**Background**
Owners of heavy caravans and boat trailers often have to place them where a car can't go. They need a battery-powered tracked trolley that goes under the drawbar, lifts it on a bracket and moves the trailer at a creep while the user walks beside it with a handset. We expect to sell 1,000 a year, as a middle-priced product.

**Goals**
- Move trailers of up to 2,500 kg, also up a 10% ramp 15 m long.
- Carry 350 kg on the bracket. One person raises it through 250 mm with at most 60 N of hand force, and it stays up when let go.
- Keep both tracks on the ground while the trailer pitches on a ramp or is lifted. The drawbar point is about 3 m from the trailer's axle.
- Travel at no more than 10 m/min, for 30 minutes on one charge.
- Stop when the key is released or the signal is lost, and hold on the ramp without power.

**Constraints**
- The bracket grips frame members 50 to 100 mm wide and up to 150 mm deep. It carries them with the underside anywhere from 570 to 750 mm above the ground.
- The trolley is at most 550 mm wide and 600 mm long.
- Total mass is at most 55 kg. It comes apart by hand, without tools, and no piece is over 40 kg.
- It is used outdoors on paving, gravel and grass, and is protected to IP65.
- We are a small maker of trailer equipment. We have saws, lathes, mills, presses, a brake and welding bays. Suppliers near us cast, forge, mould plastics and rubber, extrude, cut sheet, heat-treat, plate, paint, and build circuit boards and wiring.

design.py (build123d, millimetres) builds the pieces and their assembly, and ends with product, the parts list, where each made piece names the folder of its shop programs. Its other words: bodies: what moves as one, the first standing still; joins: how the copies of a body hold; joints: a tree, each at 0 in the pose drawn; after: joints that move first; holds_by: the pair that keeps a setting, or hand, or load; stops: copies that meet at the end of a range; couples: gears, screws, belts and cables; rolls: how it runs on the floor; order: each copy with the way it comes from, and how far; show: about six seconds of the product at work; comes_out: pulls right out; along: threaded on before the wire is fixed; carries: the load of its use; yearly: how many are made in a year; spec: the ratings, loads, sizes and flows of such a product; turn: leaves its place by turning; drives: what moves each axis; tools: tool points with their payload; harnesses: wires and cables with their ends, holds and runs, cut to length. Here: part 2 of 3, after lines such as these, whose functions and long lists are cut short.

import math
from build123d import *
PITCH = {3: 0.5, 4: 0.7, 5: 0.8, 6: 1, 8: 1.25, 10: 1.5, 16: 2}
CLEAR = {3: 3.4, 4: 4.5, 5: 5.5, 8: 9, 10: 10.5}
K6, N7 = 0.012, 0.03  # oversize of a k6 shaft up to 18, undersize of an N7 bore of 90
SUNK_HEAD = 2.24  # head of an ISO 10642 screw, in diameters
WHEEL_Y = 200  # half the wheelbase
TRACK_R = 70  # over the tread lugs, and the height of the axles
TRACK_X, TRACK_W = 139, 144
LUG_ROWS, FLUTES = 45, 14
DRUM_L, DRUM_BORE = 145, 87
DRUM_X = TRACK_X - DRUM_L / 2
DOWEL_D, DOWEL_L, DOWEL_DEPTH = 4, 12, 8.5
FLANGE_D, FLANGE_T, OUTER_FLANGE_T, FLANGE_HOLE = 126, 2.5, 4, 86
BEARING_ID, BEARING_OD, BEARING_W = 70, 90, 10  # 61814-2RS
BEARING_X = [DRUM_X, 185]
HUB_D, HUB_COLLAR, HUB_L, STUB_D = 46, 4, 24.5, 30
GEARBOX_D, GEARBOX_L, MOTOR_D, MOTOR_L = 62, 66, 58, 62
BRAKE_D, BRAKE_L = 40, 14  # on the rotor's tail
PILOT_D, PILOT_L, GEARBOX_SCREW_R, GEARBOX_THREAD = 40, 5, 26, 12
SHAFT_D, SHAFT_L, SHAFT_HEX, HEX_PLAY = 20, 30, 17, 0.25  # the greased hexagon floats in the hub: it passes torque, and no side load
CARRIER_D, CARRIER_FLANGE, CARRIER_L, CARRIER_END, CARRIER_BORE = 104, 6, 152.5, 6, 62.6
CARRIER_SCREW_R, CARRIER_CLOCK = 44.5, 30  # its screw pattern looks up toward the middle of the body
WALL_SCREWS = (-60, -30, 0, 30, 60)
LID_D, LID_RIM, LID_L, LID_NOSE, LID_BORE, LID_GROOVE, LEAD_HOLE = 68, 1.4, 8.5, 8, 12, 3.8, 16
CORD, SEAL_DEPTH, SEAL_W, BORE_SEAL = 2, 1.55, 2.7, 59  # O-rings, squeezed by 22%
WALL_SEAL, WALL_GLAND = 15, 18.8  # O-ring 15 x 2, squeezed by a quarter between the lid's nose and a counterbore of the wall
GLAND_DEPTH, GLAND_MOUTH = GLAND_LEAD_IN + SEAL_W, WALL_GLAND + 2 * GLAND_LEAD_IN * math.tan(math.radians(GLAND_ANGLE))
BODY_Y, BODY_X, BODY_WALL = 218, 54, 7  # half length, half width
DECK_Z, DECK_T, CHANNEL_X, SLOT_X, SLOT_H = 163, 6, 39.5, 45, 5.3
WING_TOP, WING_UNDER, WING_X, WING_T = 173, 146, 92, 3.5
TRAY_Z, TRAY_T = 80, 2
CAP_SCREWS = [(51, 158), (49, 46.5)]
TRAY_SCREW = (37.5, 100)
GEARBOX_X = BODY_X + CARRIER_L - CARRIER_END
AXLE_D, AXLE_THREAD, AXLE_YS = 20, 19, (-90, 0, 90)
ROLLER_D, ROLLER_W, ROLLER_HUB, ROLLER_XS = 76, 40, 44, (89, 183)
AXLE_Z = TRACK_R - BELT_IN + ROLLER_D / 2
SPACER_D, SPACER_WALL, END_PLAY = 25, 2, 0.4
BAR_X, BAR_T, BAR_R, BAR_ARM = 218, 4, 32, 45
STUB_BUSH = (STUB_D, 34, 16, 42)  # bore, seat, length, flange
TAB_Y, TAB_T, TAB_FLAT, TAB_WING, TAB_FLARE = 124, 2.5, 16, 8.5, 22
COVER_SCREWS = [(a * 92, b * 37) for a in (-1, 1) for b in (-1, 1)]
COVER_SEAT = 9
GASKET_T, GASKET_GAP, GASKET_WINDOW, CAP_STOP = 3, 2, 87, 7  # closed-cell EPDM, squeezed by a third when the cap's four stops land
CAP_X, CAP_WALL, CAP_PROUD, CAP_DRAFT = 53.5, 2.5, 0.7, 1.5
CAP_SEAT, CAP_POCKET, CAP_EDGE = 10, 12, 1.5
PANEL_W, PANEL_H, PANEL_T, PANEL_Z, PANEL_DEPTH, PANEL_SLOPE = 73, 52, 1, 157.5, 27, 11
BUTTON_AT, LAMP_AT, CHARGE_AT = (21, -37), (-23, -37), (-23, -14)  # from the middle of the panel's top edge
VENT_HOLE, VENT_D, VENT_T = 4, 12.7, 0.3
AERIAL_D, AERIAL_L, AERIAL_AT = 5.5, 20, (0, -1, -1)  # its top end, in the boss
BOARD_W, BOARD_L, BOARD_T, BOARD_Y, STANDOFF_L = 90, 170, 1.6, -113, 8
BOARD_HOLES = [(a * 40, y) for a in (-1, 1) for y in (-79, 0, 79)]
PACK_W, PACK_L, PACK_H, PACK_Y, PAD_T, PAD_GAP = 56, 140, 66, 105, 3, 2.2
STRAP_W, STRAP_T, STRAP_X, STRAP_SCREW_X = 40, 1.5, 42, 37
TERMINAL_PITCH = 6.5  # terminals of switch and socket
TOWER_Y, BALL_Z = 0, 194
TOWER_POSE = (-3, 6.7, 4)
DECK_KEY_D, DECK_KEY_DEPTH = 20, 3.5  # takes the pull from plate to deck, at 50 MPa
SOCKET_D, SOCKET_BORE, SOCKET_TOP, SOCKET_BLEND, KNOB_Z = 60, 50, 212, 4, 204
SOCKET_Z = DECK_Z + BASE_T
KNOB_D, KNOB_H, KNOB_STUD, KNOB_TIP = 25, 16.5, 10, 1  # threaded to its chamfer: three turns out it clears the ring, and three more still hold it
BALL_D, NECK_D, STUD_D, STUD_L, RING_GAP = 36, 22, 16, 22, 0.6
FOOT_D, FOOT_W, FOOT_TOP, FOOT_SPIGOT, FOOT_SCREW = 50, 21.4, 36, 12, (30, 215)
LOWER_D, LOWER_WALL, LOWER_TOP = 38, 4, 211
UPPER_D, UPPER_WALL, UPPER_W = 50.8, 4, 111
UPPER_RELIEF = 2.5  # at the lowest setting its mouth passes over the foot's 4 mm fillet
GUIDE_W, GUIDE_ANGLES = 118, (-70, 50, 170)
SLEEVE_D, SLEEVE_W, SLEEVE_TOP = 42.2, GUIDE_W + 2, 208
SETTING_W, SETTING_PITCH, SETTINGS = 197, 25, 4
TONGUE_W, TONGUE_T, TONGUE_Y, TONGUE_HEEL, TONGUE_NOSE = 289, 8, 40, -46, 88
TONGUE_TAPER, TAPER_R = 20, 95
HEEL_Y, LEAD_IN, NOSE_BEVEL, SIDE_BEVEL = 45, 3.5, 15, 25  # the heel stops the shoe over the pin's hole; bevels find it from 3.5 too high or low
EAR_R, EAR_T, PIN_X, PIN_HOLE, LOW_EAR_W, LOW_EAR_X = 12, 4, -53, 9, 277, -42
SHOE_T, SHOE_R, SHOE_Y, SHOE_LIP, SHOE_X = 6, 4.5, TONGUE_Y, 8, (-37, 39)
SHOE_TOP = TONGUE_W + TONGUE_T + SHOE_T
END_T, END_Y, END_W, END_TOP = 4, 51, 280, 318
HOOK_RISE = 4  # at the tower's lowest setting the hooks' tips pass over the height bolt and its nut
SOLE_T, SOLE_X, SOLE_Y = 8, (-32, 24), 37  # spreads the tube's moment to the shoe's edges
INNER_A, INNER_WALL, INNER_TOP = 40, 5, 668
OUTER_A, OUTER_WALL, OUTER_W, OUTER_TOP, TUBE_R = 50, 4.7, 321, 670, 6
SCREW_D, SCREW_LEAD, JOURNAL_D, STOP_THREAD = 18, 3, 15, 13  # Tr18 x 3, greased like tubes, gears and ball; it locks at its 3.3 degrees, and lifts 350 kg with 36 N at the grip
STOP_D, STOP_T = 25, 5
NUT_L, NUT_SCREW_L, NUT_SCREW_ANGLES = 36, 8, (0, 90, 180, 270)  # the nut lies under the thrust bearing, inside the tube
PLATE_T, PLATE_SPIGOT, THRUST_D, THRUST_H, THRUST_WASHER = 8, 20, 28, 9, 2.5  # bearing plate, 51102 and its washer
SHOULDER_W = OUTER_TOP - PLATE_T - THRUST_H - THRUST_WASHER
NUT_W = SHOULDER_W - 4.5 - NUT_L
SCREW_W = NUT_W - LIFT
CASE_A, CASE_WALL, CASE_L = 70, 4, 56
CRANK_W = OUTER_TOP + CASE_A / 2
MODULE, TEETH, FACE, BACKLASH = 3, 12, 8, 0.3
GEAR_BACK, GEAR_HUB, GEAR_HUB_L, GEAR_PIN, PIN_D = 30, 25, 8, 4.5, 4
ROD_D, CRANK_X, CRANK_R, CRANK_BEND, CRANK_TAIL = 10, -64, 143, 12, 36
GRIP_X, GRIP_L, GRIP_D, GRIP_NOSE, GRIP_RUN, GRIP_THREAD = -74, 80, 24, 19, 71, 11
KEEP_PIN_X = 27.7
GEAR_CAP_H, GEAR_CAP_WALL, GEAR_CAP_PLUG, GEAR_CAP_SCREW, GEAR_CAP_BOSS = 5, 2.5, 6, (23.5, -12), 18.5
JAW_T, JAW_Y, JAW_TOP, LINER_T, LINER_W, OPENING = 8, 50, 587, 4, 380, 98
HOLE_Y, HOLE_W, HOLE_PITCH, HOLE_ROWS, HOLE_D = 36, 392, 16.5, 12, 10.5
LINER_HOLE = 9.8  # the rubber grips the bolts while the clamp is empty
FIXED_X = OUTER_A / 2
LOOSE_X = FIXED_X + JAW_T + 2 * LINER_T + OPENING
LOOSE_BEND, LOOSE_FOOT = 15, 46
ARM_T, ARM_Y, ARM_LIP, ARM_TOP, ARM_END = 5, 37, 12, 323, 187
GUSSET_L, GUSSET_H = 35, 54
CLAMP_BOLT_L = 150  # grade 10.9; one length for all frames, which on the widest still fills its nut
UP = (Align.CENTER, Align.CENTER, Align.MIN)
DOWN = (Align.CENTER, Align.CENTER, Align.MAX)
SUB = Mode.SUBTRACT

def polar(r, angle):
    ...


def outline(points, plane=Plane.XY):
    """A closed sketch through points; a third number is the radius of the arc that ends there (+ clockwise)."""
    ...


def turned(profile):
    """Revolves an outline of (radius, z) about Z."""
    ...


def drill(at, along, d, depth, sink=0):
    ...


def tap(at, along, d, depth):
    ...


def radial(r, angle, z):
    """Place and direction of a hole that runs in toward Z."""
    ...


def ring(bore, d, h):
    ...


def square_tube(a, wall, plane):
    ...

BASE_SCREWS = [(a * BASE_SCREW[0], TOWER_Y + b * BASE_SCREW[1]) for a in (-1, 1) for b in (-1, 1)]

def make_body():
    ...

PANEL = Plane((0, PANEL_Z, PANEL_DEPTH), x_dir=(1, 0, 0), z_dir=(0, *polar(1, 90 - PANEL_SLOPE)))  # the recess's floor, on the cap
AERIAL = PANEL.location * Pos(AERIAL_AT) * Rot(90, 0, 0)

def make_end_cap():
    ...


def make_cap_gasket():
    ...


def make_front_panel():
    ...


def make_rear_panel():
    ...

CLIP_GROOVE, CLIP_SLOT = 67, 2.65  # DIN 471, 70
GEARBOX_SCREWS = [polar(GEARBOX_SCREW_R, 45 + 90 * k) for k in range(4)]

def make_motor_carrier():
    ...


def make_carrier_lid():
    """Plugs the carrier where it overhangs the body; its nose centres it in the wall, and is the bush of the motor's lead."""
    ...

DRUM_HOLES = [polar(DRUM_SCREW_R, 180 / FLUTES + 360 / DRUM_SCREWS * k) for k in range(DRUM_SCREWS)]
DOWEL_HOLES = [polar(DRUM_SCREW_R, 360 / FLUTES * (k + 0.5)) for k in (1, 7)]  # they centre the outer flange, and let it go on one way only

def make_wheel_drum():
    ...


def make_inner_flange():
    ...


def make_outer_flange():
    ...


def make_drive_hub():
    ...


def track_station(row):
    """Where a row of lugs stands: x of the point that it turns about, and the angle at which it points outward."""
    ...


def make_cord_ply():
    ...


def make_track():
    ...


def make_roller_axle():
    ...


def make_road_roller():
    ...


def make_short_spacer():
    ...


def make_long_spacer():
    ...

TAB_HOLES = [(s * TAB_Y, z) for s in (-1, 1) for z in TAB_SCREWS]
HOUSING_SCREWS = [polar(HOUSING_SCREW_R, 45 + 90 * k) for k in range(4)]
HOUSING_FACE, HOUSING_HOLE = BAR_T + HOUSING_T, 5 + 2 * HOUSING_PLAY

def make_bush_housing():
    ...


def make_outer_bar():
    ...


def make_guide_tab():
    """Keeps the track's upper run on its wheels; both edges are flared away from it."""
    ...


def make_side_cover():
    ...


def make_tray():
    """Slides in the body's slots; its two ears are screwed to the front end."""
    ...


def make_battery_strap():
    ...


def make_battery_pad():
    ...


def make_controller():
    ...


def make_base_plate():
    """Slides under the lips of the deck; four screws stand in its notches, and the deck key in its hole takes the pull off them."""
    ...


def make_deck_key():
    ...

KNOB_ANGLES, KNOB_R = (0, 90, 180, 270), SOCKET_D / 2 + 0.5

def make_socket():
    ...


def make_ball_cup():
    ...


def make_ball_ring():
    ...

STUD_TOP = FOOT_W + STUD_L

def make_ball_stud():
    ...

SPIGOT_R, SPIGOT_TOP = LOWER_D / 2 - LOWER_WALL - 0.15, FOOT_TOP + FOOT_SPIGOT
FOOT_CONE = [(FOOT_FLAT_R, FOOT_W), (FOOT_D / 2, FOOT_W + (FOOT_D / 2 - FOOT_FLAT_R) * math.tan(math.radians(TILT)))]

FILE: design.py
FOOT_OUTSIDE = [(SPIGOT_R - 1, SPIGOT_TOP), (SPIGOT_R, SPIGOT_TOP - 1), (SPIGOT_R, FOOT_TOP), (FOOT_D / 2 - 0.3, FOOT_TOP), (FOOT_D / 2, FOOT_TOP - 0.3), *FOOT_CONE[::-1]]
FOOT_MOUTH = [(STUD_D / 2 + 0.8, FOOT_W), (STUD_D / 2 + 0.2, FOOT_W + 0.6), (STUD_D / 2 + 0.2, FOOT_W + 4), (STUD_D / 2, FOOT_W + 4)]


def make_tower_foot():
    with BuildPart() as foot:
        turned([*FOOT_OUTSIDE, *FOOT_MOUTH, (STUD_D / 2, SPIGOT_TOP)])
        drill(*radial(FOOT_D / 2, FOOT_SCREW[1], FOOT_SCREW[0]), 6, FOOT_D / 2)
    return foot.part


def tower_tube(d, wall, w0, w1, holes):
    """Adds a length of round tube with cross holes for the height bolt."""
    with Locations((0, 0, w0)):
        add(ring(d - 2 * wall, d, w1 - w0))
    for k in range(holes):
        drill(*radial(d / 2, -90, SETTING_W + k * SETTING_PITCH), CLEAR[10], d)


def make_lower_tube():
    with BuildPart() as tube:
        tower_tube(LOWER_D, LOWER_WALL, FOOT_TOP, LOWER_TOP, 1)
    return tube.part


SLEEVE_BORE = LOWER_D + 0.3


def make_guide_sleeve():
    with BuildPart() as sleeve:
        tower_tube(SLEEVE_D, (SLEEVE_D - SLEEVE_BORE) / 2, SLEEVE_W, SLEEVE_TOP, 1)
        chamfer(sleeve.faces().sort_by(Axis.Z)[-1].outer_wire().edges(), 0.6)
    return sleeve.part


UPPER_BORE = UPPER_D - 2 * UPPER_WALL


def make_upper_tube():
    with BuildPart() as tube:
        tower_tube(UPPER_D, UPPER_WALL, UPPER_W, TONGUE_W, SETTINGS)
        drill((0, 0, UPPER_W), (0, 0, 1), UPPER_BORE - 1, 2 * UPPER_RELIEF, sink=UPPER_BORE + 2 * UPPER_RELIEF)
        for angle in GUIDE_ANGLES:
            drill(*radial(UPPER_D / 2, angle, GUIDE_W), 4, 2 * UPPER_WALL)
    return tube.part


def pin_ear(root):
    """Adds the round-ended ear for the linch pin to a sketch."""
    add(outline([(root, EAR_R), (PIN_X, EAR_R), (PIN_X - EAR_R, 0, -EAR_R), (PIN_X, -EAR_R, -EAR_R), (root, -EAR_R)]))
    with Locations((PIN_X, 0)):
        Circle(PIN_HOLE / 2, mode=SUB)


def tongue_bevels():
    """(point on the edge, direction in which the metal thickens, angle): the nose's top meets the shoe's bridge, and the tapers' undersides its lips."""
    y = SHOE_Y - SHOE_LIP
    turn = math.degrees(math.acos(1 - (TONGUE_Y - y) / TAPER_R))
    x = TONGUE_TAPER + polar(TAPER_R, turn)[1]
    return [((TONGUE_NOSE, 0, TONGUE_T - LEAD_IN), 180, NOSE_BEVEL), *[((x, s * y, LEAD_IN), -s * (90 + turn), -SIDE_BEVEL) for s in (-1, 1)]]


def tongue_face():
    stop, tip = SHOE_X[0] - END_T, TONGUE_NOSE - 12
    with BuildSketch() as flat:
        add(outline([(TONGUE_HEEL, HEEL_Y), (stop, HEEL_Y), (stop, TONGUE_Y), (TONGUE_TAPER, TONGUE_Y), (tip, 21, TAPER_R), (tip, -21, 24.4), (TONGUE_TAPER, -TONGUE_Y, TAPER_R),
                     (stop, -TONGUE_Y), (stop, -HEEL_Y), (TONGUE_HEEL, -HEEL_Y)]))
        pin_ear(0)
        fillet([v for v in flat.vertices() if abs(v.X - TONGUE_HEEL) < 0.1], 3)
        Circle(7, mode=SUB)
    return flat.sketch.face()


def make_tongue():
    with BuildPart() as tongue:
        extrude(tongue_face(), TONGUE_T)
        for at, inward, angle in tongue_bevels():
            with Locations(Pos(at) * Rot(0, 0, inward) * Rot(0, -angle, 0)):
                Box(TONGUE_Y, 3 * TONGUE_Y, TONGUE_T, align=UP if angle > 0 else DOWN, mode=SUB)
    return tongue.part


def make_tower_ear():
    with BuildPart() as ear:
        with BuildSketch() as flat:
            with Locations((LOW_EAR_X, 0)):
                Rectangle(26, 38, align=(Align.MIN, Align.CENTER))
            pin_ear(LOW_EAR_X + 1)
            fillet([v for v in flat.vertices() if abs(v.X - LOW_EAR_X) < 0.1], 3)
            Circle(UPPER_D / 2 + 0.1, mode=SUB)
        extrude(amount=EAR_T)
    return ear.part


# ---------------------------------------------------------------- lift bracket
def rail(t, half, under, x0, x1):
    """A plate whose long edges turn under; its top lies at z = 0."""
    r = SHOE_R
    low, lip = -2 * (r + t), half - under
    side = [(0, 0), (half, 0), (half + r + t, low / 2, r + t), (half, low, r + t), (lip, low), (lip, low + t), (half, low + t), (half + r, low / 2, -r), (half, -t, -r), (0, -t)]
    extrude(outline(side, Plane.YZ.offset(x0)), x1 - x0)
    mirror(about=Plane.XZ)


SHOE_HOLE = 27  # lets the stop washer in, and the plating bath out


def make_shoe():
    with BuildPart() as shoe:
        rail(SHOE_T, SHOE_Y, SHOE_LIP, *SHOE_X)
        drill((0, 0, 0), (0, 0, -1), SHOE_HOLE, SHOE_T)
    return shoe.part


def make_sole_plate():
    with BuildPart() as plate:
        with BuildSketch():
            with Locations((sum(SOLE_X) / 2, 0)):
                RectangleRounded(SOLE_X[1] - SOLE_X[0], 2 * SOLE_Y, 4)
            Circle(SHOE_HOLE / 2, mode=SUB)
        extrude(amount=SOLE_T)
    return plate.part


def make_lower_arm():
    with BuildPart() as arm:
        rail(ARM_T, ARM_Y, ARM_LIP, FIXED_X + JAW_T, ARM_END)
    return arm.part


def make_shoe_end():
    """The tongue enters under this plate's bridge; its two hooks are ribs to the shoe's lips."""
    tip = SHOE_Y - SHOE_LIP
    with BuildPart() as plate:
        with BuildSketch():
            with Locations((0, (END_W + END_TOP) / 2)):
                RectangleRounded(2 * END_Y, END_TOP - END_W, 3)
            with Locations((0, SHOE_TOP - SHOE_T - SHOE_R)):
                RectangleRounded(2 * SHOE_Y + 2, 2 * SHOE_R + 1, 1, mode=SUB)
            with Locations((0, END_W)):
                Rectangle(2 * tip, 2 * (TONGUE_W - END_W), mode=SUB)
                Polygon((-SHOE_Y, 0), (SHOE_Y, 0), (tip, HOOK_RISE), (-tip, HOOK_RISE), align=None, mode=SUB)
        extrude(amount=END_T)
    return plate.part


def make_shoe_ear():
    with BuildPart() as ear:
        with BuildSketch():
            pin_ear(SHOE_X[0] - END_T)
        extrude(amount=EAR_T)
    return ear.part


def make_inner_tube():
    with BuildPart() as tube:
        extrude(square_tube(INNER_A, INNER_WALL, Plane.XY.offset(SHOE_TOP + SOLE_T)), INNER_TOP - SHOE_TOP - SOLE_T)
        for angle in NUT_SCREW_ANGLES:
            drill(*radial(INNER_A / 2, angle, NUT_SCREW_W), 8, INNER_WALL)
    return tube.part


def make_outer_tube():
    with BuildPart() as tube:
        extrude(square_tube(OUTER_A, OUTER_WALL, Plane.XY.offset(OUTER_W)), OUTER_TOP - OUTER_W)
    return tube.part


NUT_R = INNER_A / 2 - INNER_WALL - 0.2
NUT_OUTSIDE = [(NUT_R - 1, 0), (NUT_R, 1), (NUT_R, NUT_L)]
NUT_SCREW_W, NUT_SCREW_R, NUT_POCKET = NUT_W + NUT_L / 2, INNER_A / 2 - 0.5, 8.2
NUT_POCKET_DEPTH = NUT_R - NUT_SCREW_R + NUT_SCREW_L


def make_jack_nut():
    """Four set screws, sunk in the tube's walls, stand in its pockets."""
    with BuildPart() as nut:
        turned([(SCREW_D / 2, 0), *NUT_OUTSIDE, (SCREW_D / 2, NUT_L)])
        for angle in NUT_SCREW_ANGLES:
            drill(*radial(NUT_R, angle, NUT_L / 2), NUT_POCKET, NUT_POCKET_DEPTH)
    return nut.part


GEAR_W, SCREW_TOP = CRANK_W - GEAR_BACK, CRANK_W - 15
PEG_R, JOURNAL_R, THRUST_R = ROD_D / 2 - 0.02, JOURNAL_D / 2 - 0.025, (JOURNAL_D + K6) / 2  # e7 where it runs, k6 only in the thrust bearing
THRUST_TOP = SHOULDER_W + THRUST_WASHER + THRUST_H / 2
SCREW_HEAD = [(PEG_R - 0.6, SCREW_TOP), (PEG_R, SCREW_TOP - 0.6), (PEG_R, GEAR_W), (JOURNAL_R - 0.6, GEAR_W), (JOURNAL_R, GEAR_W - 0.6), (JOURNAL_R, THRUST_TOP + 1), (THRUST_R, THRUST_TOP),
              (THRUST_R, SHOULDER_W), (SCREW_D / 2, SHOULDER_W)]
SCREW_TAIL = [(SCREW_D / 2, SCREW_W + 2), (SCREW_D / 2 - 2, SCREW_W)]


def make_lead_screw():
    with BuildPart() as screw:
        turned([(0, SCREW_TOP), *SCREW_HEAD, *SCREW_TAIL, (0, SCREW_W)])
        drill(*radial(ROD_D / 2, -90, GEAR_W + GEAR_PIN), PIN_D, ROD_D)
        tap((0, 0, SCREW_W), (0, 0, 1), 8, STOP_THREAD)
    return screw.part


def make_stop_washer():
    return ring(CLEAR[8], STOP_D, STOP_T)


CRANK_BUSH = (ROD_D, 12, 7, 18)  # bore, seat, length, flange
PLATE_H, PLATE_R = PLATE_T + CASE_WALL, PLATE_SPIGOT / 2 - 0.025
PLATE_OUTSIDE = [(PLATE_R - 1, PLATE_H), (PLATE_R, PLATE_H - 1), (PLATE_R, PLATE_T), (THRUST_D / 2, PLATE_T), (THRUST_D / 2, 0)]
PLATE_INSIDE = [(JOURNAL_D / 2 + 0.5, 0), (JOURNAL_D / 2, 0.5), (JOURNAL_D / 2, PLATE_H)]


def make_bearing_plate():
    """Seat of the thrust bearing and bush of the screw; when the screw is pulled down by its end float of 1, the gear's hub lands on the housing round it."""
    with BuildPart() as plate:
        turned(PLATE_OUTSIDE + PLATE_INSIDE)
    return plate.part


def make_gear_housing():
    with BuildPart() as housing:
        extrude(square_tube(CASE_A, CASE_WALL, Plane.XZ), CASE_L / 2, both=True)
        drill((-CASE_A / 2, 0, 0), (1, 0, 0), CRANK_BUSH[1], CASE_A)
        drill((0, 0, -CASE_A / 2), (0, 0, 1), PLATE_SPIGOT, CASE_WALL, sink=PLATE_SPIGOT + 1.2)
    return housing.part


CONE = MODULE * TEETH / math.sqrt(2)  # from the apex to the pitch circle
TOE = 1 - FACE / CONE


def on_cone(height, share=1):
    """(r, z) at a height over the pitch cone, at the heel or at a share of the way from the apex."""
    return share * (CONE + height) / math.sqrt(2), GEAR_BACK - share * (CONE - height) / math.sqrt(2)


def gap_flank():
    """Root, pitch and tip point of a tooth gap's flank on the back cone, as (half width, height)."""
    pressure = math.radians(20)
    involute = lambda r: math.tan(a := math.acos(min(1, CONE * math.cos(pressure) / r))) - a
    points = []
    for r in (CONE - 1.2 * MODULE, CONE, CONE + 1.2 * MODULE):
        turn = math.sqrt(2) * ((math.pi * MODULE + BACKLASH) / 4 / CONE + involute(r) - involute(CONE))
        out, z = on_cone(r - CONE)
        along, height = (out * math.cos(turn) + GEAR_BACK - z) / math.sqrt(2), (out * math.cos(turn) - GEAR_BACK + z) / math.sqrt(2)
        points.append((out * math.sin(turn) * CONE / along, height * CONE / along))
    return points


def gap_plane(share):
    return Plane((on_cone(0, share)[0], 0, on_cone(0, share)[1]), x_dir=(0, 1, 0), z_dir=(1, 0, -1))


GEAR_FLOOR = on_cone(-5, TOE)
GEAR_BACKSIDE = [(GEAR_HUB / 2 - 0.5, 0), (GEAR_HUB / 2, 0.5), (GEAR_HUB / 2, GEAR_HUB_L - 0.8), (GEAR_HUB / 2 + 0.8, GEAR_HUB_L, 0.8), (MODULE * TEETH - GEAR_BACK + GEAR_HUB_L, GEAR_HUB_L), on_cone(MODULE)]
GAP_ANGLES = [360 / TEETH * (k + 0.25) for k in range(TEETH)]  # a quarter pitch off the pin, so that two like gears mesh


def make_mitre_gear():
    with BuildPart() as gap:
        for share in (TOE - 0.1, 1.06):
            flank = [(share * u, share * v) for u, v in gap_flank()]
            other = [(-u, v) for u, v in flank]
            with BuildSketch(gap_plane(share)):
                with BuildLine():
                    ThreePointArc(*flank)
                    Polyline(flank[2], (0, 2 * MODULE * share), other[2])
                    ThreePointArc(*other)
                    Line(other[0], flank[0])
                make_face()
        loft(ruled=True)
    with BuildPart() as gear:
        turned([(ROD_D / 2, 0.5), (ROD_D / 2 + 0.5, 0), *GEAR_BACKSIDE, on_cone(MODULE, TOE), GEAR_FLOOR, (ROD_D / 2, GEAR_FLOOR[1])])
        add([gap.part.rotate(Axis.Z, angle) for angle in GAP_ANGLES], mode=SUB)
        drill(*radial(GEAR_HUB / 2, -90, GEAR_PIN), PIN_D, GEAR_HUB)
    return gear.part


CRANK_END = GRIP_X - GRIP_RUN - 0.5
CRANK_PINS = (KEEP_PIN_X, GEAR_PIN - GEAR_BACK)
CRANK_JOURNAL, JOURNAL_X = ROD_D - 0.06, -CASE_A / 2 - 3  # ground where bushes and gear sit


def make_crank():
    with BuildPart() as crank:
        with BuildLine(Plane.XZ) as path:
            FilletPolyline((CRANK_TAIL, 0), (CRANK_X, 0), (CRANK_X, -CRANK_R), (CRANK_END, -CRANK_R), radius=CRANK_BEND)
        with BuildSketch(Plane.YZ.offset(CRANK_TAIL)):
            Circle(ROD_D / 2)
        sweep(path=path.wire())
        add(Plane.YZ.offset(JOURNAL_X) * ring(CRANK_JOURNAL, 2 * ROD_D, CRANK_TAIL - JOURNAL_X), mode=SUB)
        for x in CRANK_PINS:
            drill((x, -ROD_D / 2, 0), (0, 1, 0), PIN_D, ROD_D)
        tap((CRANK_END, 0, -CRANK_R), (1, 0, 0), 5, GRIP_THREAD)
    return crank.part


GRIP_OUTSIDE = [(GRIP_NOSE / 2 - 1.5, 0), (GRIP_NOSE / 2, 1.5, -1.6), (GRIP_D / 2, 60, -700), (GRIP_D / 2, GRIP_L - 1.5), (GRIP_D / 2 - 1.5, GRIP_L, -1.5)]
GRIP_BORE, GRIP_MOUTH, GRIP_POCKET = ROD_D + 0.3, 1, 16


def make_grip():
    with BuildPart() as grip:
        turned([(GRIP_BORE / 2, GRIP_MOUTH), (GRIP_BORE / 2 + GRIP_MOUTH, 0), *GRIP_OUTSIDE, (GRIP_BORE / 2, GRIP_L)])
        drill((0, 0, GRIP_L), (0, 0, -1), GRIP_POCKET, GRIP_L - GRIP_RUN)
    return grip.part


def gear_cap_shell():
    """Adds a shallow lid that stands on the housing's end at z = 0, with a plug that enters it."""
    plug = CASE_A - 2 * CASE_WALL - 0.3
    with BuildPart() as shell:
        with BuildSketch():
            RectangleRounded(CASE_A, CASE_A, TUBE_R)
        extrude(amount=GEAR_CAP_H, taper=2)
        fillet(shell.edges().group_by(Axis.Z)[-1], 2)
        with BuildSketch():
            RectangleRounded(plug, plug, 4)
        extrude(amount=-GEAR_CAP_PLUG, taper=1.5)
        with BuildSketch(Plane.XY.offset(-GEAR_CAP_PLUG)):
            RectangleRounded(plug - 3, plug - 3, 2.5)
        extrude(amount=GEAR_CAP_PLUG + GEAR_CAP_H - GEAR_CAP_WALL, taper=1, mode=SUB)
        fillet(shell.edges().filter_by_position(Axis.Z, GEAR_CAP_H - GEAR_CAP_WALL - 0.01, GEAR_CAP_H - GEAR_CAP_WALL + 0.01), 0.8)
    add(shell.part)


def make_front_gear_cap():
    with BuildPart() as cap:
        gear_cap_shell()
        drill((*GEAR_CAP_SCREW, GEAR_CAP_H), (0, 0, -1), CLEAR[3], GEAR_CAP_WALL)
    return cap.part


def make_rear_gear_cap():
    with BuildPart() as cap:
        gear_cap_shell()
        with Locations((-GEAR_CAP_SCREW[0], GEAR_CAP_SCREW[1], -GEAR_CAP_BOSS)):
            Cone(3.5, 3.9, GEAR_CAP_BOSS + GEAR_CAP_H - GEAR_CAP_WALL, align=UP)
            Cone(2, 1.8, GEAR_CAP_BOSS + GEAR_CAP_H - GEAR_CAP_WALL, align=UP, mode=SUB)
    return cap.part


def jaw_face(low, hole=HOLE_D):
    """The perforated face that the clamp's plates and liners share, by y and height."""
    with BuildSketch() as face:
        with Locations((0, (low + JAW_TOP) / 2)):
            Rectangle(2 * JAW_Y, JAW_TOP - low)
        fillet(face.vertices().group_by(Axis.Y)[-1], 8)
        with Locations(*[(s * HOLE_Y, HOLE_W + k * HOLE_PITCH) for s in (-1, 1) for k in range(HOLE_ROWS)]):
            Circle(hole / 2, mode=SUB)
    return face.sketch


def make_fixed_plate():
    with BuildPart() as plate:
        extrude(jaw_face(SHOE_TOP), JAW_T)
        fillet(plate.edges().filter_by(Axis.Z).group_by(Axis.Y)[0], 8)
    return plate.part


def make_liner():
    with BuildPart() as liner:
        extrude(jaw_face(LINER_W, LINER_HOLE), LINER_T)
        fillet(liner.edges().filter_by(Axis.Z).group_by(Axis.Y)[0], 8)
    return liner.part


def make_loose_plate():
    """Stands on its bent foot on the lower arm."""
    r, big = LOOSE_BEND, LOOSE_BEND + JAW_T
    knee = ARM_TOP + big
    with BuildPart() as plate:
        extrude(jaw_face(knee), JAW_T)
        foot = [(knee, 0), (ARM_TOP, big, big), (ARM_TOP, LOOSE_FOOT), (ARM_TOP + JAW_T, LOOSE_FOOT), (ARM_TOP + JAW_T, big), (knee, JAW_T, -r)]
        extrude(outline(foot, Plane.YZ), JAW_Y, both=True)
        fillet(plate.edges().filter_by(Axis.Y).group_by(Axis.Z)[-1], 8)
    return plate.part


def make_gusset():
    with BuildPart() as gusset:
        extrude(outline([(5, 0), (GUSSET_L, 0), (GUSSET_L, 2), (2, GUSSET_H), (0, GUSSET_H), (0, 5)]), JAW_T)
    return gusset.part


# ---------------------------------------------------------------- bought parts
def make_screw(kind, d, length):
    """ISO 4762 cap, ISO 7380 button, ISO 10642 countersunk, ISO 4026 set screw or ISO 4017 hexagon bolt."""
    key = {3: 2, 4: 2.5, 5: 3, 6: 4, 8: 5, 10: 6}[d]
    top = {"cap": d, "button": 0.55 * d}.get(kind, 0)
    with BuildPart() as screw:
        Cylinder(d / 2, length, align=DOWN)
        chamfer(screw.edges().sort_by(Axis.Z)[0], min(0.12 * d, 0.6))
        if kind == "cap":
            Cylinder({3: 5.5, 4: 7, 8: 13}[d] / 2, top, align=UP)
            chamfer(screw.edges().sort_by(Axis.Z)[-1], 0.1 * d)
        elif kind == "button":
            r = {3: 5.7, 4: 7.6, 5: 9.5, 8: 14}[d] / 2
            turned([(0, 0), (r, 0), (r, 0.15 * top), (0.45 * r, top, -1.1 * r), (0, top)])
        elif kind == "sunk":
            Cone(d / 2, SUNK_HEAD * d / 2, (SUNK_HEAD - 1) * d / 2, align=DOWN)
        if kind == "hexagon":
            add(hexagon(16, 6.4))
        else:
            with BuildSketch(Plane.XY.offset(top)):
                RegularPolygon((key - (kind == "set")) / 2, 6, major_radius=False)
            extrude(amount=-0.4 * d, mode=SUB)
    return screw.part


def hexagon(flats, h, bore=0):
    corner = flats / math.sqrt(3) + 0.1
    with BuildPart() as part:
        with BuildSketch():
            RegularPolygon(flats / 2, 6, major_radius=False)
        extrude(amount=h)
        edge = min(1, h / 4)
        revolve(outline([(bore / 2, 0), (flats / 2 - 0.1, 0), (corner, edge), (corner, h - edge), (flats / 2 - 0.1, h), (bore / 2, h)], Plane.XZ), Axis.Z, mode=Mode.INTERSECT)
    return part.part


def make_lock_nut(d):
    flats, body, top = {4: (7, 3.2, 5), 10: (16, 8.4, 11.4)}[d]
    with BuildPart() as nut:
        add(hexagon(flats, body, d))
        turned([(d / 2, body), (0.47 * flats, body), (0.4 * flats, top), (d / 2, top)])
    return nut.part


def make_insert():
    with BuildPart() as insert:
        turned([(1.5, -4), (2, -4), (2, 0), (1.5, 0)])
    return insert.part


def make_o_ring(bore):
    with BuildPart() as seal:
        Torus((bore + CORD) / 2, CORD / 2)
    return seal.part


def make_bush(bore, seat, length, flange):
    """A flanged composite bush, seated at z = 0."""
    wall = (seat - bore) / 2
    with BuildPart() as bush:
        turned([(bore / 2 + 0.02, wall - length), (seat / 2 - 0.2, wall - length), (seat / 2, wall - length + 0.6), (seat / 2, 0), (flange / 2, 0), (flange / 2, wall), (bore / 2 + 0.7 * wall, wall),
                (bore / 2 + 0.02, 0.3 * wall)])
    return bush.part


def make_bearing_ring(inner):
    """Half of a 61814; the inner ring carries the row of balls, which runs in the outer ring's groove."""
    pitch_d = (BEARING_ID + BEARING_OD) / 2
    with BuildPart() as race:
        add(ring(BEARING_ID, pitch_d - 0.04, BEARING_W) if inner else ring(pitch_d, BEARING_OD, BEARING_W))
        chamfer(race.edges().filter_by(GeomType.CIRCLE), 0.6)
        with Locations((0, 0, BEARING_W / 2)):
            Torus(pitch_d / 2, 2.76 if inner else 2.78, mode=Mode.ADD if inner else SUB)
    return race.part


def make_thrust_race(bore, balls):
    """Half of a 51102; the shaft washer carries the ring of balls."""
    with BuildPart() as race:
        add(ring(bore, THRUST_D, 3.2))
        chamfer(race.edges().group_by(Axis.Z)[0], 0.3)
        with Locations((0, 0, THRUST_H / 2)):
            if balls:
                with PolarLocations(10.75, 12):
                    Sphere(2.38)
            else:
                Torus(10.75, 2.4, mode=SUB)
    return race.part


def make_circlip():
    r = CLIP_GROOVE / 2
    with BuildPart() as clip:
        with BuildSketch():
            with Locations((0, 1.3)):
                Circle(r + 5.3)
            with Locations((0, -r - 2)):
                Rectangle(19.7, 14)
            Circle(r + 8.1, mode=Mode.INTERSECT)
            Circle(r, mode=SUB)
            with Locations((0, -r)):
                Rectangle(7.7, 24, mode=SUB)
            with Locations((-6.85, -38), (6.85, -38)):
                Circle(1.5, mode=SUB)
        extrude(amount=2.5)
    return clip.part


def make_spring_pin():
    with BuildPart() as pin:
        Cylinder(PIN_D / 2, 20)
        chamfer(pin.edges().filter_by(GeomType.CIRCLE), 0.4)
        Cylinder(PIN_D / 2 - 0.8, 20, mode=SUB)
        with Locations((0, -PIN_D / 2, 0)):
            Box(0.48, PIN_D, 20, mode=SUB)
    return pin.part


def make_dowel():
    with BuildPart() as pin:
        Cylinder(DOWEL_D / 2, DOWEL_L, align=UP)
        chamfer(pin.edges().filter_by(GeomType.CIRCLE), 0.3)
    return pin.part


def make_gearmotor():
    """Its mounting face lies at z = 0."""
    with BuildPart() as case:
        Cylinder(MOTOR_D / 2, GEARBOX_L + MOTOR_L, align=DOWN)
        fillet(case.edges().sort_by(Axis.Z)[0], 3)
        Cylinder(GEARBOX_D / 2, GEARBOX_L, align=DOWN)
        chamfer(case.edges().sort_by(Axis.Z)[-1], 2.3)  # seat of an O-ring
        Cylinder(BRAKE_D / 2, GEARBOX_L + MOTOR_L + BRAKE_L, align=DOWN)
        Cylinder(PILOT_D / 2 - 0.02, PILOT_L, align=UP)
        drill((0, 0, PILOT_L), (0, 0, -1), SHAFT_D + 0.04, PILOT_L + 20)
        for at in GEARBOX_SCREWS:
            drill((*at, 0), (0, 0, -1), 5, GEARBOX_THREAD)
    return case.part


def make_output_shaft():
    with BuildPart() as shaft:
        with Locations((0, 0, -20)):
            Cylinder(SHAFT_D / 2 - 0.02, SHAFT_L + 20, align=UP)
        chamfer(shaft.edges().sort_by(Axis.Z)[-1], 2)
        with BuildSketch(Plane.XY.offset(PILOT_L + 1)):
            Circle(SHAFT_D)
            RegularPolygon(SHAFT_HEX / 2, 6, major_radius=False, mode=SUB)
        extrude(amount=SHAFT_L, mode=SUB)
    return shaft.part


def make_battery():
    with BuildPart() as pack:
        Box(PACK_W, PACK_L, PACK_H, align=UP)
        fillet(pack.edges(), 3)
    return pack.part


def make_knob():
    with BuildPart() as knob:
        with BuildSketch(Plane.XY.offset(4.5)):
            Circle(KNOB_D / 2)
        extrude(amount=KNOB_H - 4.5)
        fillet(knob.edges().filter_by(GeomType.CIRCLE), 2.5)
        with PolarLocations(KNOB_D / 2 + 0.4, 18):
            Cylinder(1.1, KNOB_H, align=UP, mode=SUB)
        turned([(0, -KNOB_STUD), (5 - KNOB_TIP, -KNOB_STUD), (5, KNOB_TIP - KNOB_STUD), (5, 0), (7.5, 0), (8, 4.5), (0, 4.5)])
        drill((0, 0, KNOB_H), (0, 0, -1), 13, 1)
    return knob.part


def make_linch_pin():
    with BuildPart() as pin:
        turned([(0, -42), (2, -42), (4, -37), (4, 0), (6.25, 0), (6.25, 7), (3.25, 10, -3), (0, 10)])
        drill((-7, 0, 5), (1, 0, 0), 3.7, 14)
    return pin.part


def make_linch_ring():
    r, out = 22.3, 7.95
    with BuildPart() as hoop:
        with BuildLine(Plane.XZ) as path:
            Line((0.5, 0), (out, 0))
            ThreePointArc((out, 0), (0, -math.sqrt(r * r - out * out) - r), (-out, 0))
            Line((-out, 0), (-0.5, 0))
            fillet([v for v in path.vertices() if abs(v.X) > 1], 5.1)
        with BuildSketch(Plane.YZ.offset(0.5)):
            Circle(1.7)
        sweep(path=path.wires()[0])
    return hoop.part


def make_button_body():
    with BuildPart() as case:
        turned([(0, -30), (7, -30), (7, -16), (8, -16), (8, 0), (9, 0), (9, 0.8), (8.3, 1.5), (6, 1.5), (6, -3), (0, -3)])
        with Locations((0, 0, -30)), GridLocations(TERMINAL_PITCH, 1, 2, 1):
            Box(0.5, 2.8, 7, align=DOWN)
    return case.part


def make_button():
    with BuildPart() as button:
        turned([(0, -0.5), (5.9, -0.5), (5.9, 1.5), (5.6, 1.8), (0, 1.8)])
    return button.part


def make_lamp():
    with BuildPart() as lamp:
        turned([(0, 0), (1.9, 0), (1.9, 1), (1.5, 1), (1.5, 3.66), (0, 5.16, -1.5)])
        with GridLocations(2.5, 1, 2, 1):
            Box(0.5, 0.5, 4, align=DOWN)
    return lamp.part


def make_aerial():
    with BuildPart() as sleeve:
        Cylinder(AERIAL_D / 2, AERIAL_L, align=UP)
        fillet(sleeve.edges().filter_by(GeomType.CIRCLE), 1)
    return sleeve.part


def make_vent():
    with BuildPart() as patch:
        Cylinder(VENT_D / 2, VENT_T, align=DOWN)
    return patch.part


def make_charge_socket():
    with BuildPart() as case:
        turned([(0, -14), (6, -14), (6, 0), (6.9, 0), (6.9, 2), (3.15, 2), (3.15, -8), (1.2, -8), (1.2, -1), (0, -1)])
        with Locations((0, 0, -14)), GridLocations(TERMINAL_PITCH, 1, 2, 1):
            Box(0.5, 2.8, 7, align=DOWN)
    return case.part


def make_socket_cap():
    with BuildPart() as cap:
        turned([(0, -0.5), (3.5, -0.5), (3.5, 2), (6.4, 2), (6.4, 0), (9.5, 0), (9.5, 3), (7.5, 5, -2), (0, 5)])
        with Locations((0, -2.5, 2.5)):
            Box(6, 27, 2, align=UP)
    return cap.part


# ---------------------------------------------------------------- places
def along(at, z_dir, x_dir=None):
    return Plane(at, x_dir=x_dir, z_dir=z_dir).location


SIDES = ENDS = (-1, 1)  # left and right; front and rear
CORNERS = [(s, e) for s in SIDES for e in ENDS]
ROLLERS = [(s, y, x) for s in SIDES for y in AXLE_YS for x in ROLLER_XS]
CLAMP_BOLTS = [(s * HOLE_Y, HOLE_W + k * HOLE_PITCH) for k in (0, HOLE_ROWS - 1) for s in SIDES]
TOWER = Pos(0, TOWER_Y, BALL_Z) * Rot(*TOWER_POSE)


def side(s, x, y=0, z=TRACK_R):
    """On the left or right side, with Z outboard and Y up."""
    return along((s * x, y, z), (s, 0, 0), (0, s, 0))


def carrier_at(s, e, x):
    u, v = polar(1, CARRIER_CLOCK)
    return along((s * x, e * WHEEL_Y, TRACK_R), (s, 0, 0), (0, -e * u, v))


def wheel_at(s, e, x):
    """A flute of the drum lies under each drive lug."""
    flute = next(angle for at, angle in map(track_station, range(LUG_ROWS)) if at == s * e * WHEEL_Y)
    return side(s, x, e * WHEEL_Y) * Rot(0, 0, flute)


def cap_at(e, depth=GASKET_GAP):
    return along((0, e * (BODY_Y + depth), 0), (0, e, 0), (-e, 0, 0))


def panel_at(e, at=(0, 0), z=0):
    return cap_at(e) * PANEL.location * Pos(*at, z)


def up_tower(w, x=0, y=0):
    return TOWER * Pos(x, y, w)


def across(x, y=0, w=0, way=1):
    """On the tower, with Z along the clamp bolts and Y up the tower."""
    return TOWER * along((x, y, w), (way, 0, 0), (0, way, 0))


def facing(y, w, x=0, way=-1):
    """On the tower, with Z toward the front (or the rear) and Y up the tower."""
    return TOWER * along((x, y, w), (0, way, 0), (-way, 0, 0))


def outward(r, angle, z):
    return along((*polar(r, angle), z), (*polar(1, angle), 0))


def point(place):
    return list(place.position)


def way(place, sign=1):
    return list(sign * place.z_axis.direction)


def copies(name, *numbers):
    return [f"{name}-{k}" for k in numbers]


def batch(name, size, k=0):
    """The k-th set of that many copies."""
    return copies(name, *range(k * size + 1, (k + 1) * size + 1))


TRAY_TOP, BOARD_Z = TRAY_Z + TRAY_T, TRAY_Z + STANDOFF_L
FLANGE_X = DRUM_X + DRUM_L
NUT_X = LOOSE_X + JAW_T
PIN_W = SHOE_TOP + 1

if __name__ == "__main__":
    end_cap, gasket, track, cover, bar, tab = make_end_cap(), make_cap_gasket(), make_track(), make_side_cover(), make_outer_bar(), make_guide_tab()
    carrier, lid, drum, hub, housing = make_motor_carrier(), make_carrier_lid(), make_wheel_drum(), make_drive_hub(), make_bush_housing()
    hub_screw, housing_screw, nut_screw = make_screw("sunk", 4, 12), make_screw("button", 5, 8), make_screw("set", 8, NUT_SCREW_L)
    inner_flange, outer_flange, gearmotor, shaft, dowel, circlip = make_inner_flange(), make_outer_flange(), make_gearmotor(), make_output_shaft(), make_dowel(), make_circlip()
    axle, roller, short_spacer, long_spacer = make_roller_axle(), make_road_roller(), make_short_spacer(), make_long_spacer()
    inner_ring, outer_ring = make_bearing_ring(True), make_bearing_ring(False)
    bore_seal, wall_seal, stub_bush, crank_bush = make_o_ring(BORE_SEAL), make_o_ring(WALL_SEAL), make_bush(*STUB_BUSH), make_bush(*CRANK_BUSH)
    gearbox_screw, carrier_screw, cap_m4, cap_m3 = make_screw("sunk", 5, 16), make_screw("sunk", 5, 12), make_screw("cap", 4, 20), make_screw("cap", 3, 6)
    button_m4 = {length: make_screw("button", 4, length) for length in (6, 8, 10, 16)}
    cord_ply, clamp_bolt, nut_m10, washer_m10 = make_cord_ply(), make_screw("hexagon", 10, CLAMP_BOLT_L), make_lock_nut(10), ring(10.5, 20, 2)
    knob, gear, spring_pin, liner, standoff = make_knob(), make_mitre_gear(), make_spring_pin(), make_liner(), ring(3, 4.2, STANDOFF_L)
    assembly = Compound(children=[
        Location() * make_body(),  # Body-1
        *[cap_at(e, 0) * gasket for e in ENDS],  # Cap gasket
        *[cap_at(e) * end_cap for e in ENDS],  # End cap
        *[cap_at(e) * Pos(s * x, z, CAP_SEAT) * cap_m4 for e in ENDS for x, z in CAP_SCREWS for s in SIDES],  # Cap screw

        panel_at(-1) * make_front_panel(),  # Front panel-1
        panel_at(1) * make_rear_panel(),  # Rear panel-1
        panel_at(-1, BUTTON_AT, PANEL_T) * make_button_body(),  # Power switch-1
        panel_at(-1, BUTTON_AT, PANEL_T) * make_button(),  # Power button-1
        panel_at(-1, BUTTON_AT, -CAP_WALL - 3) * hexagon(19, 3, 16),  # Switch nut-1
        panel_at(-1, LAMP_AT, -3) * make_lamp(),  # Lamp-1
        cap_at(-1) * AERIAL * make_aerial(),  # Aerial-1
        panel_at(1, BUTTON_AT) * make_vent(),  # Vent-1
        panel_at(1, CHARGE_AT, PANEL_T) * make_charge_socket(),  # Charge socket-1
        panel_at(1, CHARGE_AT, -CAP_WALL - 4.3) * hexagon(14, 4.3, 12),  # Socket nut-1
        panel_at(1, CHARGE_AT, PANEL_T) * make_socket_cap(),  # Dust cap-1
        *[carrier_at(s, e, BODY_X) * carrier for s, e in CORNERS],  # Motor carrier
        *[carrier_at(s, e, BODY_X) * lid for s, e in CORNERS],  # Carrier lid
        *[carrier_at(s, e, BODY_X + LID_GROOVE + SEAL_W / 2) * bore_seal for s, e in CORNERS],  # Lid seal
        *[carrier_at(s, e, BODY_X - GLAND_DEPTH + SEAL_W / 2) * wall_seal for s, e in CORNERS],  # Wall seal
        *[carrier_at(s, e, GEARBOX_X - SEAL_DEPTH / 2) * bore_seal for s, e in CORNERS],  # Gearbox seal
        *[carrier_at(s, e, GEARBOX_X) * gearmotor for s, e in CORNERS],  # Gearmotor
        *[carrier_at(s, e, BODY_X + CARRIER_L) * Pos(*at) * gearbox_screw for s, e in CORNERS for at in GEARBOX_SCREWS],  # Gearbox screw
        *[carrier_at(s, e, BODY_X + CARRIER_FLANGE) * Pos(*polar(CARRIER_SCREW_R, a)) * carrier_screw for s, e in CORNERS for a in WALL_SCREWS],  # Carrier screw
        *[carrier_at(s, e, x) * inner_ring for s, e in CORNERS for x in BEARING_X],  # Wheel bearing inner ring
        *[wheel_at(s, e, x) * outer_ring for s, e in CORNERS for x in BEARING_X],  # Wheel bearing outer ring
        *[carrier_at(s, e, BEARING_X[1] + BEARING_W + 0.05) * circlip for s, e in CORNERS],  # Circlip
        *[wheel_at(s, e, GEARBOX_X) * shaft for s, e in CORNERS],  # Gearmotor shaft
        *[wheel_at(s, e, FLANGE_X + OUTER_FLANGE_T - DOWEL_L) * Pos(*at) * dowel for s, e in CORNERS for at in DOWEL_HOLES],  # Dowel
        *[wheel_at(s, e, DRUM_X) * drum for s, e in CORNERS],  # Wheel drum
        *[wheel_at(s, e, DRUM_X - FLANGE_T) * inner_flange for s, e in CORNERS],  # Inner flange
        *[wheel_at(s, e, FLANGE_X) * outer_flange for s, e in CORNERS],  # Outer flange
        *[wheel_at(s, e, FLANGE_X - HUB_COLLAR) * hub for s, e in CORNERS],  # Drive hub
        *[wheel_at(s, e, DRUM_X - FLANGE_T) * Pos(*at) * Rot(180, 0, 0) * button_m4[10] for s, e in CORNERS for at in DRUM_HOLES],  # Flange screw
        *[wheel_at(s, e, FLANGE_X + OUTER_FLANGE_T) * Pos(*at) * hub_screw for s, e in CORNERS for at in DRUM_HOLES],  # Hub screw
        *[side(s, TRACK_X) * track for s in SIDES],  # Track
        *[side(s, TRACK_X) * cord_ply for s in SIDES],  # Cord ply
        *[side(1, 0, y, AXLE_Z) * axle for y in AXLE_YS],  # Roller axle
        *[side(s, x, y, AXLE_Z) * roller for s, y, x in ROLLERS],  # Road roller
        *[side(s, x + END_PLAY / 2, y, AXLE_Z) * short_spacer for s in SIDES for x in (BODY_X, ROLLER_XS[1] + ROLLER_HUB / 2) for y in AXLE_YS],  # Short spacer
        *[side(s, ROLLER_XS[0] + (ROLLER_HUB + END_PLAY) / 2, y, AXLE_Z) * long_spacer for s in SIDES for y in AXLE_YS],  # Long spacer
        *[side(s, BAR_X) * bar for s in SIDES],  # Outer bar
        *[side(s, BAR_X, e * WHEEL_Y) * Rot(180, 0, 0) * stub_bush for s, e in CORNERS],  # Stub bush
        *[side(s, BAR_X, e * WHEEL_Y) * housing for s, e in CORNERS],  # Bush housing
        *[side(s, BAR_X + HOUSING_FACE, e * WHEEL_Y) * Pos(*at) * housing_screw for s, e in CORNERS for at in HOUSING_SCREWS],  # Housing screw
        *[side(s, BAR_X + BAR_T, y, AXLE_Z) * make_screw("button", 8, 20) for s in SIDES for y in AXLE_YS],  # Axle screw
        *[side(s, BAR_X - TAB_T, e * TAB_Y) * tab for s, e in CORNERS],  # Guide tab
        *[side(s, BAR_X - TAB_T) * Pos(*at) * Rot(180, 0, 0) * button_m4[8] for s in SIDES for at in TAB_HOLES],  # Tab screw
        *[side(s, BAR_X) * cover for s in SIDES],  # Side cover
        *[side(s, BAR_X + COVER_SEAT) * Pos(*at) * button_m4[10] for s in SIDES for at in COVER_SCREWS],  # Cover screw
        Pos(0, 0, TRAY_Z) * make_tray(),  # Tray-1
        *[cap_at(-1, TRAY_T) * Pos(s * TRAY_SCREW[0], TRAY_SCREW[1]) * button_m4[10] for s in SIDES],  # Tray screw
        *[Pos(x, BOARD_Y + y, TRAY_Z) * standoff for x, y in BOARD_HOLES],  # Standoff
        Pos(0, BOARD_Y, BOARD_Z) * make_controller(),  # Controller-1
        *[Pos(x, BOARD_Y + y, BOARD_Z + BOARD_T) * cap_m3 for x, y in BOARD_HOLES],  # Board screw
        Pos(0, PACK_Y, TRAY_TOP) * make_battery_pad(),  # Battery pad-1
        Pos(0, PACK_Y, TRAY_TOP + PAD_GAP) * make_battery(),  # Battery-1
        Pos(0, PACK_Y, TRAY_TOP) * make_battery_strap(),  # Battery strap-1
        *[Pos(s * STRAP_SCREW_X, PACK_Y, TRAY_TOP + STRAP_T) * button_m4[10] for s in SIDES],  # Strap screw
        *[Pos(s * STRAP_SCREW_X, PACK_Y, TRAY_Z) * Rot(180, 0, 0) * make_lock_nut(4) for s in SIDES],  # Strap nut
        Pos(0, TOWER_Y, DECK_Z) * make_base_plate(),  # Base plate-1
        *[Pos(x, y, WING_TOP) * button_m4[16] for x, y in BASE_SCREWS],  # Deck screw
        Pos(0, TOWER_Y, DECK_Z - DECK_KEY_DEPTH) * make_deck_key(),  # Deck key-1
        Pos(0, TOWER_Y, SOCKET_Z) * make_socket(),  # Socket-1
        *[Pos(0, TOWER_Y) * outward(KNOB_R, a, KNOB_Z) * knob for a in KNOB_ANGLES],  # Knob
        Pos(0, TOWER_Y, BALL_Z) * make_ball_cup(),  # Ball cup-1
        Pos(0, TOWER_Y, BALL_Z) * make_ball_ring(),  # Ball ring-1
        TOWER * make_ball_stud(),  # Ball stud-1
        TOWER * make_tower_foot(),  # Tower foot-1
        TOWER * outward(STUD_D / 2 + 16, FOOT_SCREW[1], FOOT_SCREW[0]) * make_screw("set", 6, 16),  # Set screw-1
        TOWER * make_lower_tube(),  # Lower tube-1
        TOWER * make_guide_sleeve(),  # Guide sleeve-1
        TOWER * make_upper_tube(),  # Upper tube-1
        *[TOWER * outward(UPPER_D / 2, a, GUIDE_W) * button_m4[6] for a in GUIDE_ANGLES],  # Guide screw
        facing(UPPER_D / 2, SETTING_W, way=1) * make_screw("hexagon", 10, 65),  # Height bolt-1
        facing(-UPPER_D / 2, SETTING_W) * nut_m10,  # Height nut-1
        up_tower(TONGUE_W) * make_tongue(),  # Tongue-1
        up_tower(LOW_EAR_W) * make_tower_ear(),  # Tower ear-1
        up_tower(SHOE_TOP) * make_shoe(),  # Shoe-1
        across(SHOE_X[0] - END_T) * make_shoe_end(),  # Shoe end-1
        up_tower(PIN_W - EAR_T) * make_shoe_ear(),  # Shoe ear-1
        up_tower(PIN_W, PIN_X) * Rot(0, 0, 90) * make_linch_pin(),  # Linch pin-1
        up_tower(PIN_W + 5, PIN_X) * Rot(0, 0, 90) * Rot(8, 0, 0) * make_linch_ring(),  # Linch ring-1
        up_tower(SHOE_TOP) * make_sole_plate(),  # Sole plate-1
        TOWER * make_inner_tube(),  # Inner tube-1
        up_tower(NUT_W) * make_jack_nut(),  # Jack nut-1
        *[TOWER * outward(NUT_SCREW_R, a, NUT_SCREW_W) * nut_screw for a in NUT_SCREW_ANGLES],  # Nut screw
        TOWER * make_lead_screw(),  # Lead screw-1
        up_tower(SCREW_W - STOP_T) * make_stop_washer(),  # Stop washer-1
        up_tower(SCREW_W - STOP_T) * Rot(180, 0, 0) * make_screw("cap", 8, 16),  # Stop screw-1
        up_tower(SHOULDER_W) * ring(JOURNAL_D, THRUST_D, THRUST_WASHER),  # Thrust washer-1
        up_tower(SHOULDER_W + THRUST_WASHER) * make_thrust_race(JOURNAL_D, True),  # Thrust bearing shaft washer-1
        up_tower(OUTER_TOP - PLATE_T) * Rot(180, 0, 0) * make_thrust_race(JOURNAL_D + 1, False),  # Thrust bearing housing washer-1
        up_tower(OUTER_TOP - PLATE_T) * make_bearing_plate(),  # Bearing plate-1
        TOWER * make_outer_tube(),  # Outer tube-1
        up_tower(CRANK_W) * make_gear_housing(),  # Gear housing-1
        *[across(s * (CASE_A / 2 - CASE_WALL), 0, CRANK_W, -s) * crank_bush for s in SIDES],  # Crank bush
        up_tower(GEAR_W) * gear,  # Mitre gear-1
        up_tower(CRANK_W, -GEAR_BACK) * Rot(0, 90, 0) * gear,  # Mitre gear-2
        *[facing(0, w, x) * spring_pin for x, w in [(0, GEAR_W + GEAR_PIN), *[(x, CRANK_W) for x in CRANK_PINS]]],  # Spring pin
        up_tower(CRANK_W) * make_crank(),  # Crank-1
        across(GRIP_X, 0, CRANK_W - CRANK_R, -1) * make_grip(),  # Grip-1
        across(CRANK_END, 0, CRANK_W - CRANK_R, -1) * ring(5.3, 15, 1),  # Grip washer-1
        across(CRANK_END - 1, 0, CRANK_W - CRANK_R, -1) * make_screw("button", 5, 10),  # Grip screw-1
        facing(-CASE_L / 2, CRANK_W) * make_front_gear_cap(),  # Front gear cap-1
        facing(CASE_L / 2, CRANK_W, way=1) * make_rear_gear_cap(),  # Rear gear cap-1
        facing(CASE_L / 2 - GEAR_CAP_BOSS, CRANK_W) * Pos(*GEAR_CAP_SCREW) * make_insert(),  # Cap insert-1
        facing(CASE_L / 2 - GEAR_CAP_BOSS, CRANK_W) * Pos(*GEAR_CAP_SCREW) * ring(3.2, 5, 40),  # Cap sleeve-1
        facing(-CASE_L / 2 - GEAR_CAP_H, CRANK_W) * Pos(*GEAR_CAP_SCREW) * make_screw("cap", 3, 50),  # Gear cap screw-1
        across(FIXED_X) * make_fixed_plate(),  # Fixed plate-1
        up_tower(ARM_TOP) * make_lower_arm(),  # Lower arm-1
        facing(JAW_T / 2, ARM_TOP, FIXED_X + JAW_T) * make_gusset(),  # Gusset-1
        across(LOOSE_X) * make_loose_plate(),  # Loose plate-1
        *[across(x) * liner for x in (FIXED_X + JAW_T, LOOSE_X - LINER_T)],  # Liner
        *[across(FIXED_X - 2, y, w, -1) * clamp_bolt for y, w in CLAMP_BOLTS],  # Clamp bolt
        *[across(x, y, w) * washer_m10 for x in (FIXED_X - 2, NUT_X) for y, w in CLAMP_BOLTS],  # Clamp washer
        *[across(NUT_X + 2, y, w) * nut_m10 for y, w in CLAMP_BOLTS],  # Clamp nut
    ])


# ---------------------------------------------------------------- the product
def thread(male, d, start, end, pitch=None):
    """A thread between two points, or between two heights on Z."""
    start, end = ([*p] if isinstance(p, tuple) else [0, 0, p] for p in (start, end))
    return {"male": male, "d": d, "pitch": pitch or PITCH[d], "from": start, "to": end}


def unit(name, material, finish, grams, *threads):
    return {"bought": name, "material": material, "finish": finish, "grams": grams, **({"threads": list(threads)} if threads else {})}


ZINC, BLACK, SILVER = "zinc steel", "black plastic", "anodised aluminium"
MADE = [
    ("aluminium 6063-T6", SILVER, ["Body", "Wheel drum", "Short spacer", "Long spacer"]),
    ("aluminium 5052-H32", SILVER, ["Front panel", "Rear panel"]),
    ("aluminium 5052-H32", "aluminium", ["Tray", "Battery strap"]),
    ("aluminium 6061-T6", SILVER, ["Bush housing"]),
    ("aluminium A380", "black paint", ["Motor carrier"]),
    ("ASA", BLACK, ["End cap", "Side cover", "Front gear cap", "Rear gear cap"]),
    ("acetal (POM)", BLACK, ["Road roller", "Ball cup", "Grip", "Carrier lid"]),
    ("rubber NR", "black rubber", ["Track"]),
    ("rubber EPDM", "black rubber", ["Liner"]),
    ("foam", "black foam", ["Cap gasket", "Battery pad"]),
    ("FR4", "green plastic", ["Controller"]),
    ("stainless steel 304", "stainless steel", ["Roller axle", "Deck key"]),
    ("phosphor bronze", "bronze", ["Jack nut", "Bearing plate"]),
    ("mild steel S235", ZINC, ["Inner flange", "Outer flange", "Outer bar", "Lower arm", "Shoe ear", "Tower ear"]),
    ("structural steel S355", ZINC, ["Drive hub", "Base plate", "Socket", "Tower foot", "Lower tube", "Guide sleeve", "Upper tube", "Tongue", "Gear housing",
                                     "Fixed plate", "Loose plate", "Gusset", "Ball ring", "Guide tab", "Shoe end", "Sole plate", "Stop washer"]),
    ("alloy steel 42CrMo4", ZINC, ["Ball stud", "Crank", "Inner tube", "Outer tube", "Shoe"]),
    ("alloy steel 42CrMo4", "phosphated steel", ["Lead screw"]),
    ("case-hardening steel 16MnCr5", "phosphated steel", ["Mitre gear"]),
]
PIECES = {name: {"folder": name.lower().replace(" ", "_"), "material": material, "finish": finish} for material, finish, names in MADE for name in names}
PIECES["Ball stud"]["threads"] = [thread(True, STUD_D, FOOT_W + 4, STUD_TOP)]
PIECES["Tower foot"]["threads"] = [thread(False, STUD_D, FOOT_W + 4, SPIGOT_TOP)]
PIECES["Lead screw"]["threads"] = [thread(True, SCREW_D, SCREW_W, SHOULDER_W - 2, SCREW_LEAD)]
PIECES["Jack nut"]["threads"] = [thread(False, SCREW_D, 0, NUT_L, SCREW_LEAD)]

GEARMOTOR = "planetary gear motor 62 mm, 12 V, 169:1, 25 rpm, 22 N m at 6.5 A, 50 N m at 14 A for 3 min, hexagon shaft, thermistor and spring-applied brake 0.32 N m"
WHEEL_BEARING = "ball bearing 61814-2RS, 70 x 90 x 10"
THRUST_BEARING = "axial ball bearing 51102 (15 x 28 x 9), greased"
SWITCH = "sealed push button switch M16, latching, 5 A, IP65"
CHARGER = "DC charging socket 5.5 x 2.5 with M12 neck, 24 V 5 A"
LINCH_PIN = "linch pin 8 x 42, shaft up to 32, DIN 11023"
LINED = "mild steel strip with sintered bronze and PTFE lining"
# Screws without a lock nut go in with medium threadlocker, which also seals those of carriers and gearboxes.
PIECES |= {name: {"bought": size} for name, size in {
    "Cap screw": "ISO4762 M4x20", "Gearbox screw": "ISO10642 M5x16", "Carrier screw": "ISO10642 M5x12", "Flange screw": "ISO7380 M4x10",
    "Hub screw": "ISO10642 M4x12", "Dowel": f"ISO2338 {DOWEL_D}x{DOWEL_L}", "Housing screw": "ISO7380 M5x8", "Nut screw": f"ISO4026 M8x{NUT_SCREW_L}",
    "Axle screw": "ISO7380 M8x20", "Tab screw": "ISO7380 M4x8", "Cover screw": "ISO7380 M4x10", "Tray screw": "ISO7380 M4x10", "Strap screw": "ISO7380 M4x10", "Strap nut": "ISO10511 M4",
    "Board screw": "ISO4762 M3x6", "Standoff": "STANDOFF M3x8", "Deck screw": "ISO7380 M4x16", "Set screw": "ISO4026 M6x16", "Guide screw": "ISO7380 M4x6",
    "Height bolt": "ISO4017 M10x65", "Height nut": "ISO7040 M10", "Stop screw": "ISO4762 M8x16", "Thrust washer": "ISO7089 M14", "Grip screw": "ISO7380 M5x10",
    "Cap insert": "INSERT M3x4", "Gear cap screw": "ISO4762 M3x50", "Clamp bolt": f"ISO4017 M10x{CLAMP_BOLT_L}", "Clamp washer": "ISO7089 M10", "Clamp nut": "ISO7040 M10",
    "Lid seal": f"ORING {BORE_SEAL}x{CORD}", "Wall seal": f"ORING {WALL_SEAL}x{CORD}", "Gearbox seal": f"ORING {BORE_SEAL}x{CORD}", "Lamp": "LED 3"}.items()}
for name in ("Cap screw", "Cover screw", "Deck screw", "Flange screw", "Hub screw", "Housing screw", "Tab screw", "Axle screw", "Carrier screw", "Guide screw", "Grip screw", "Gear cap screw"):
    PIECES[name]["finish"] = "stainless steel"
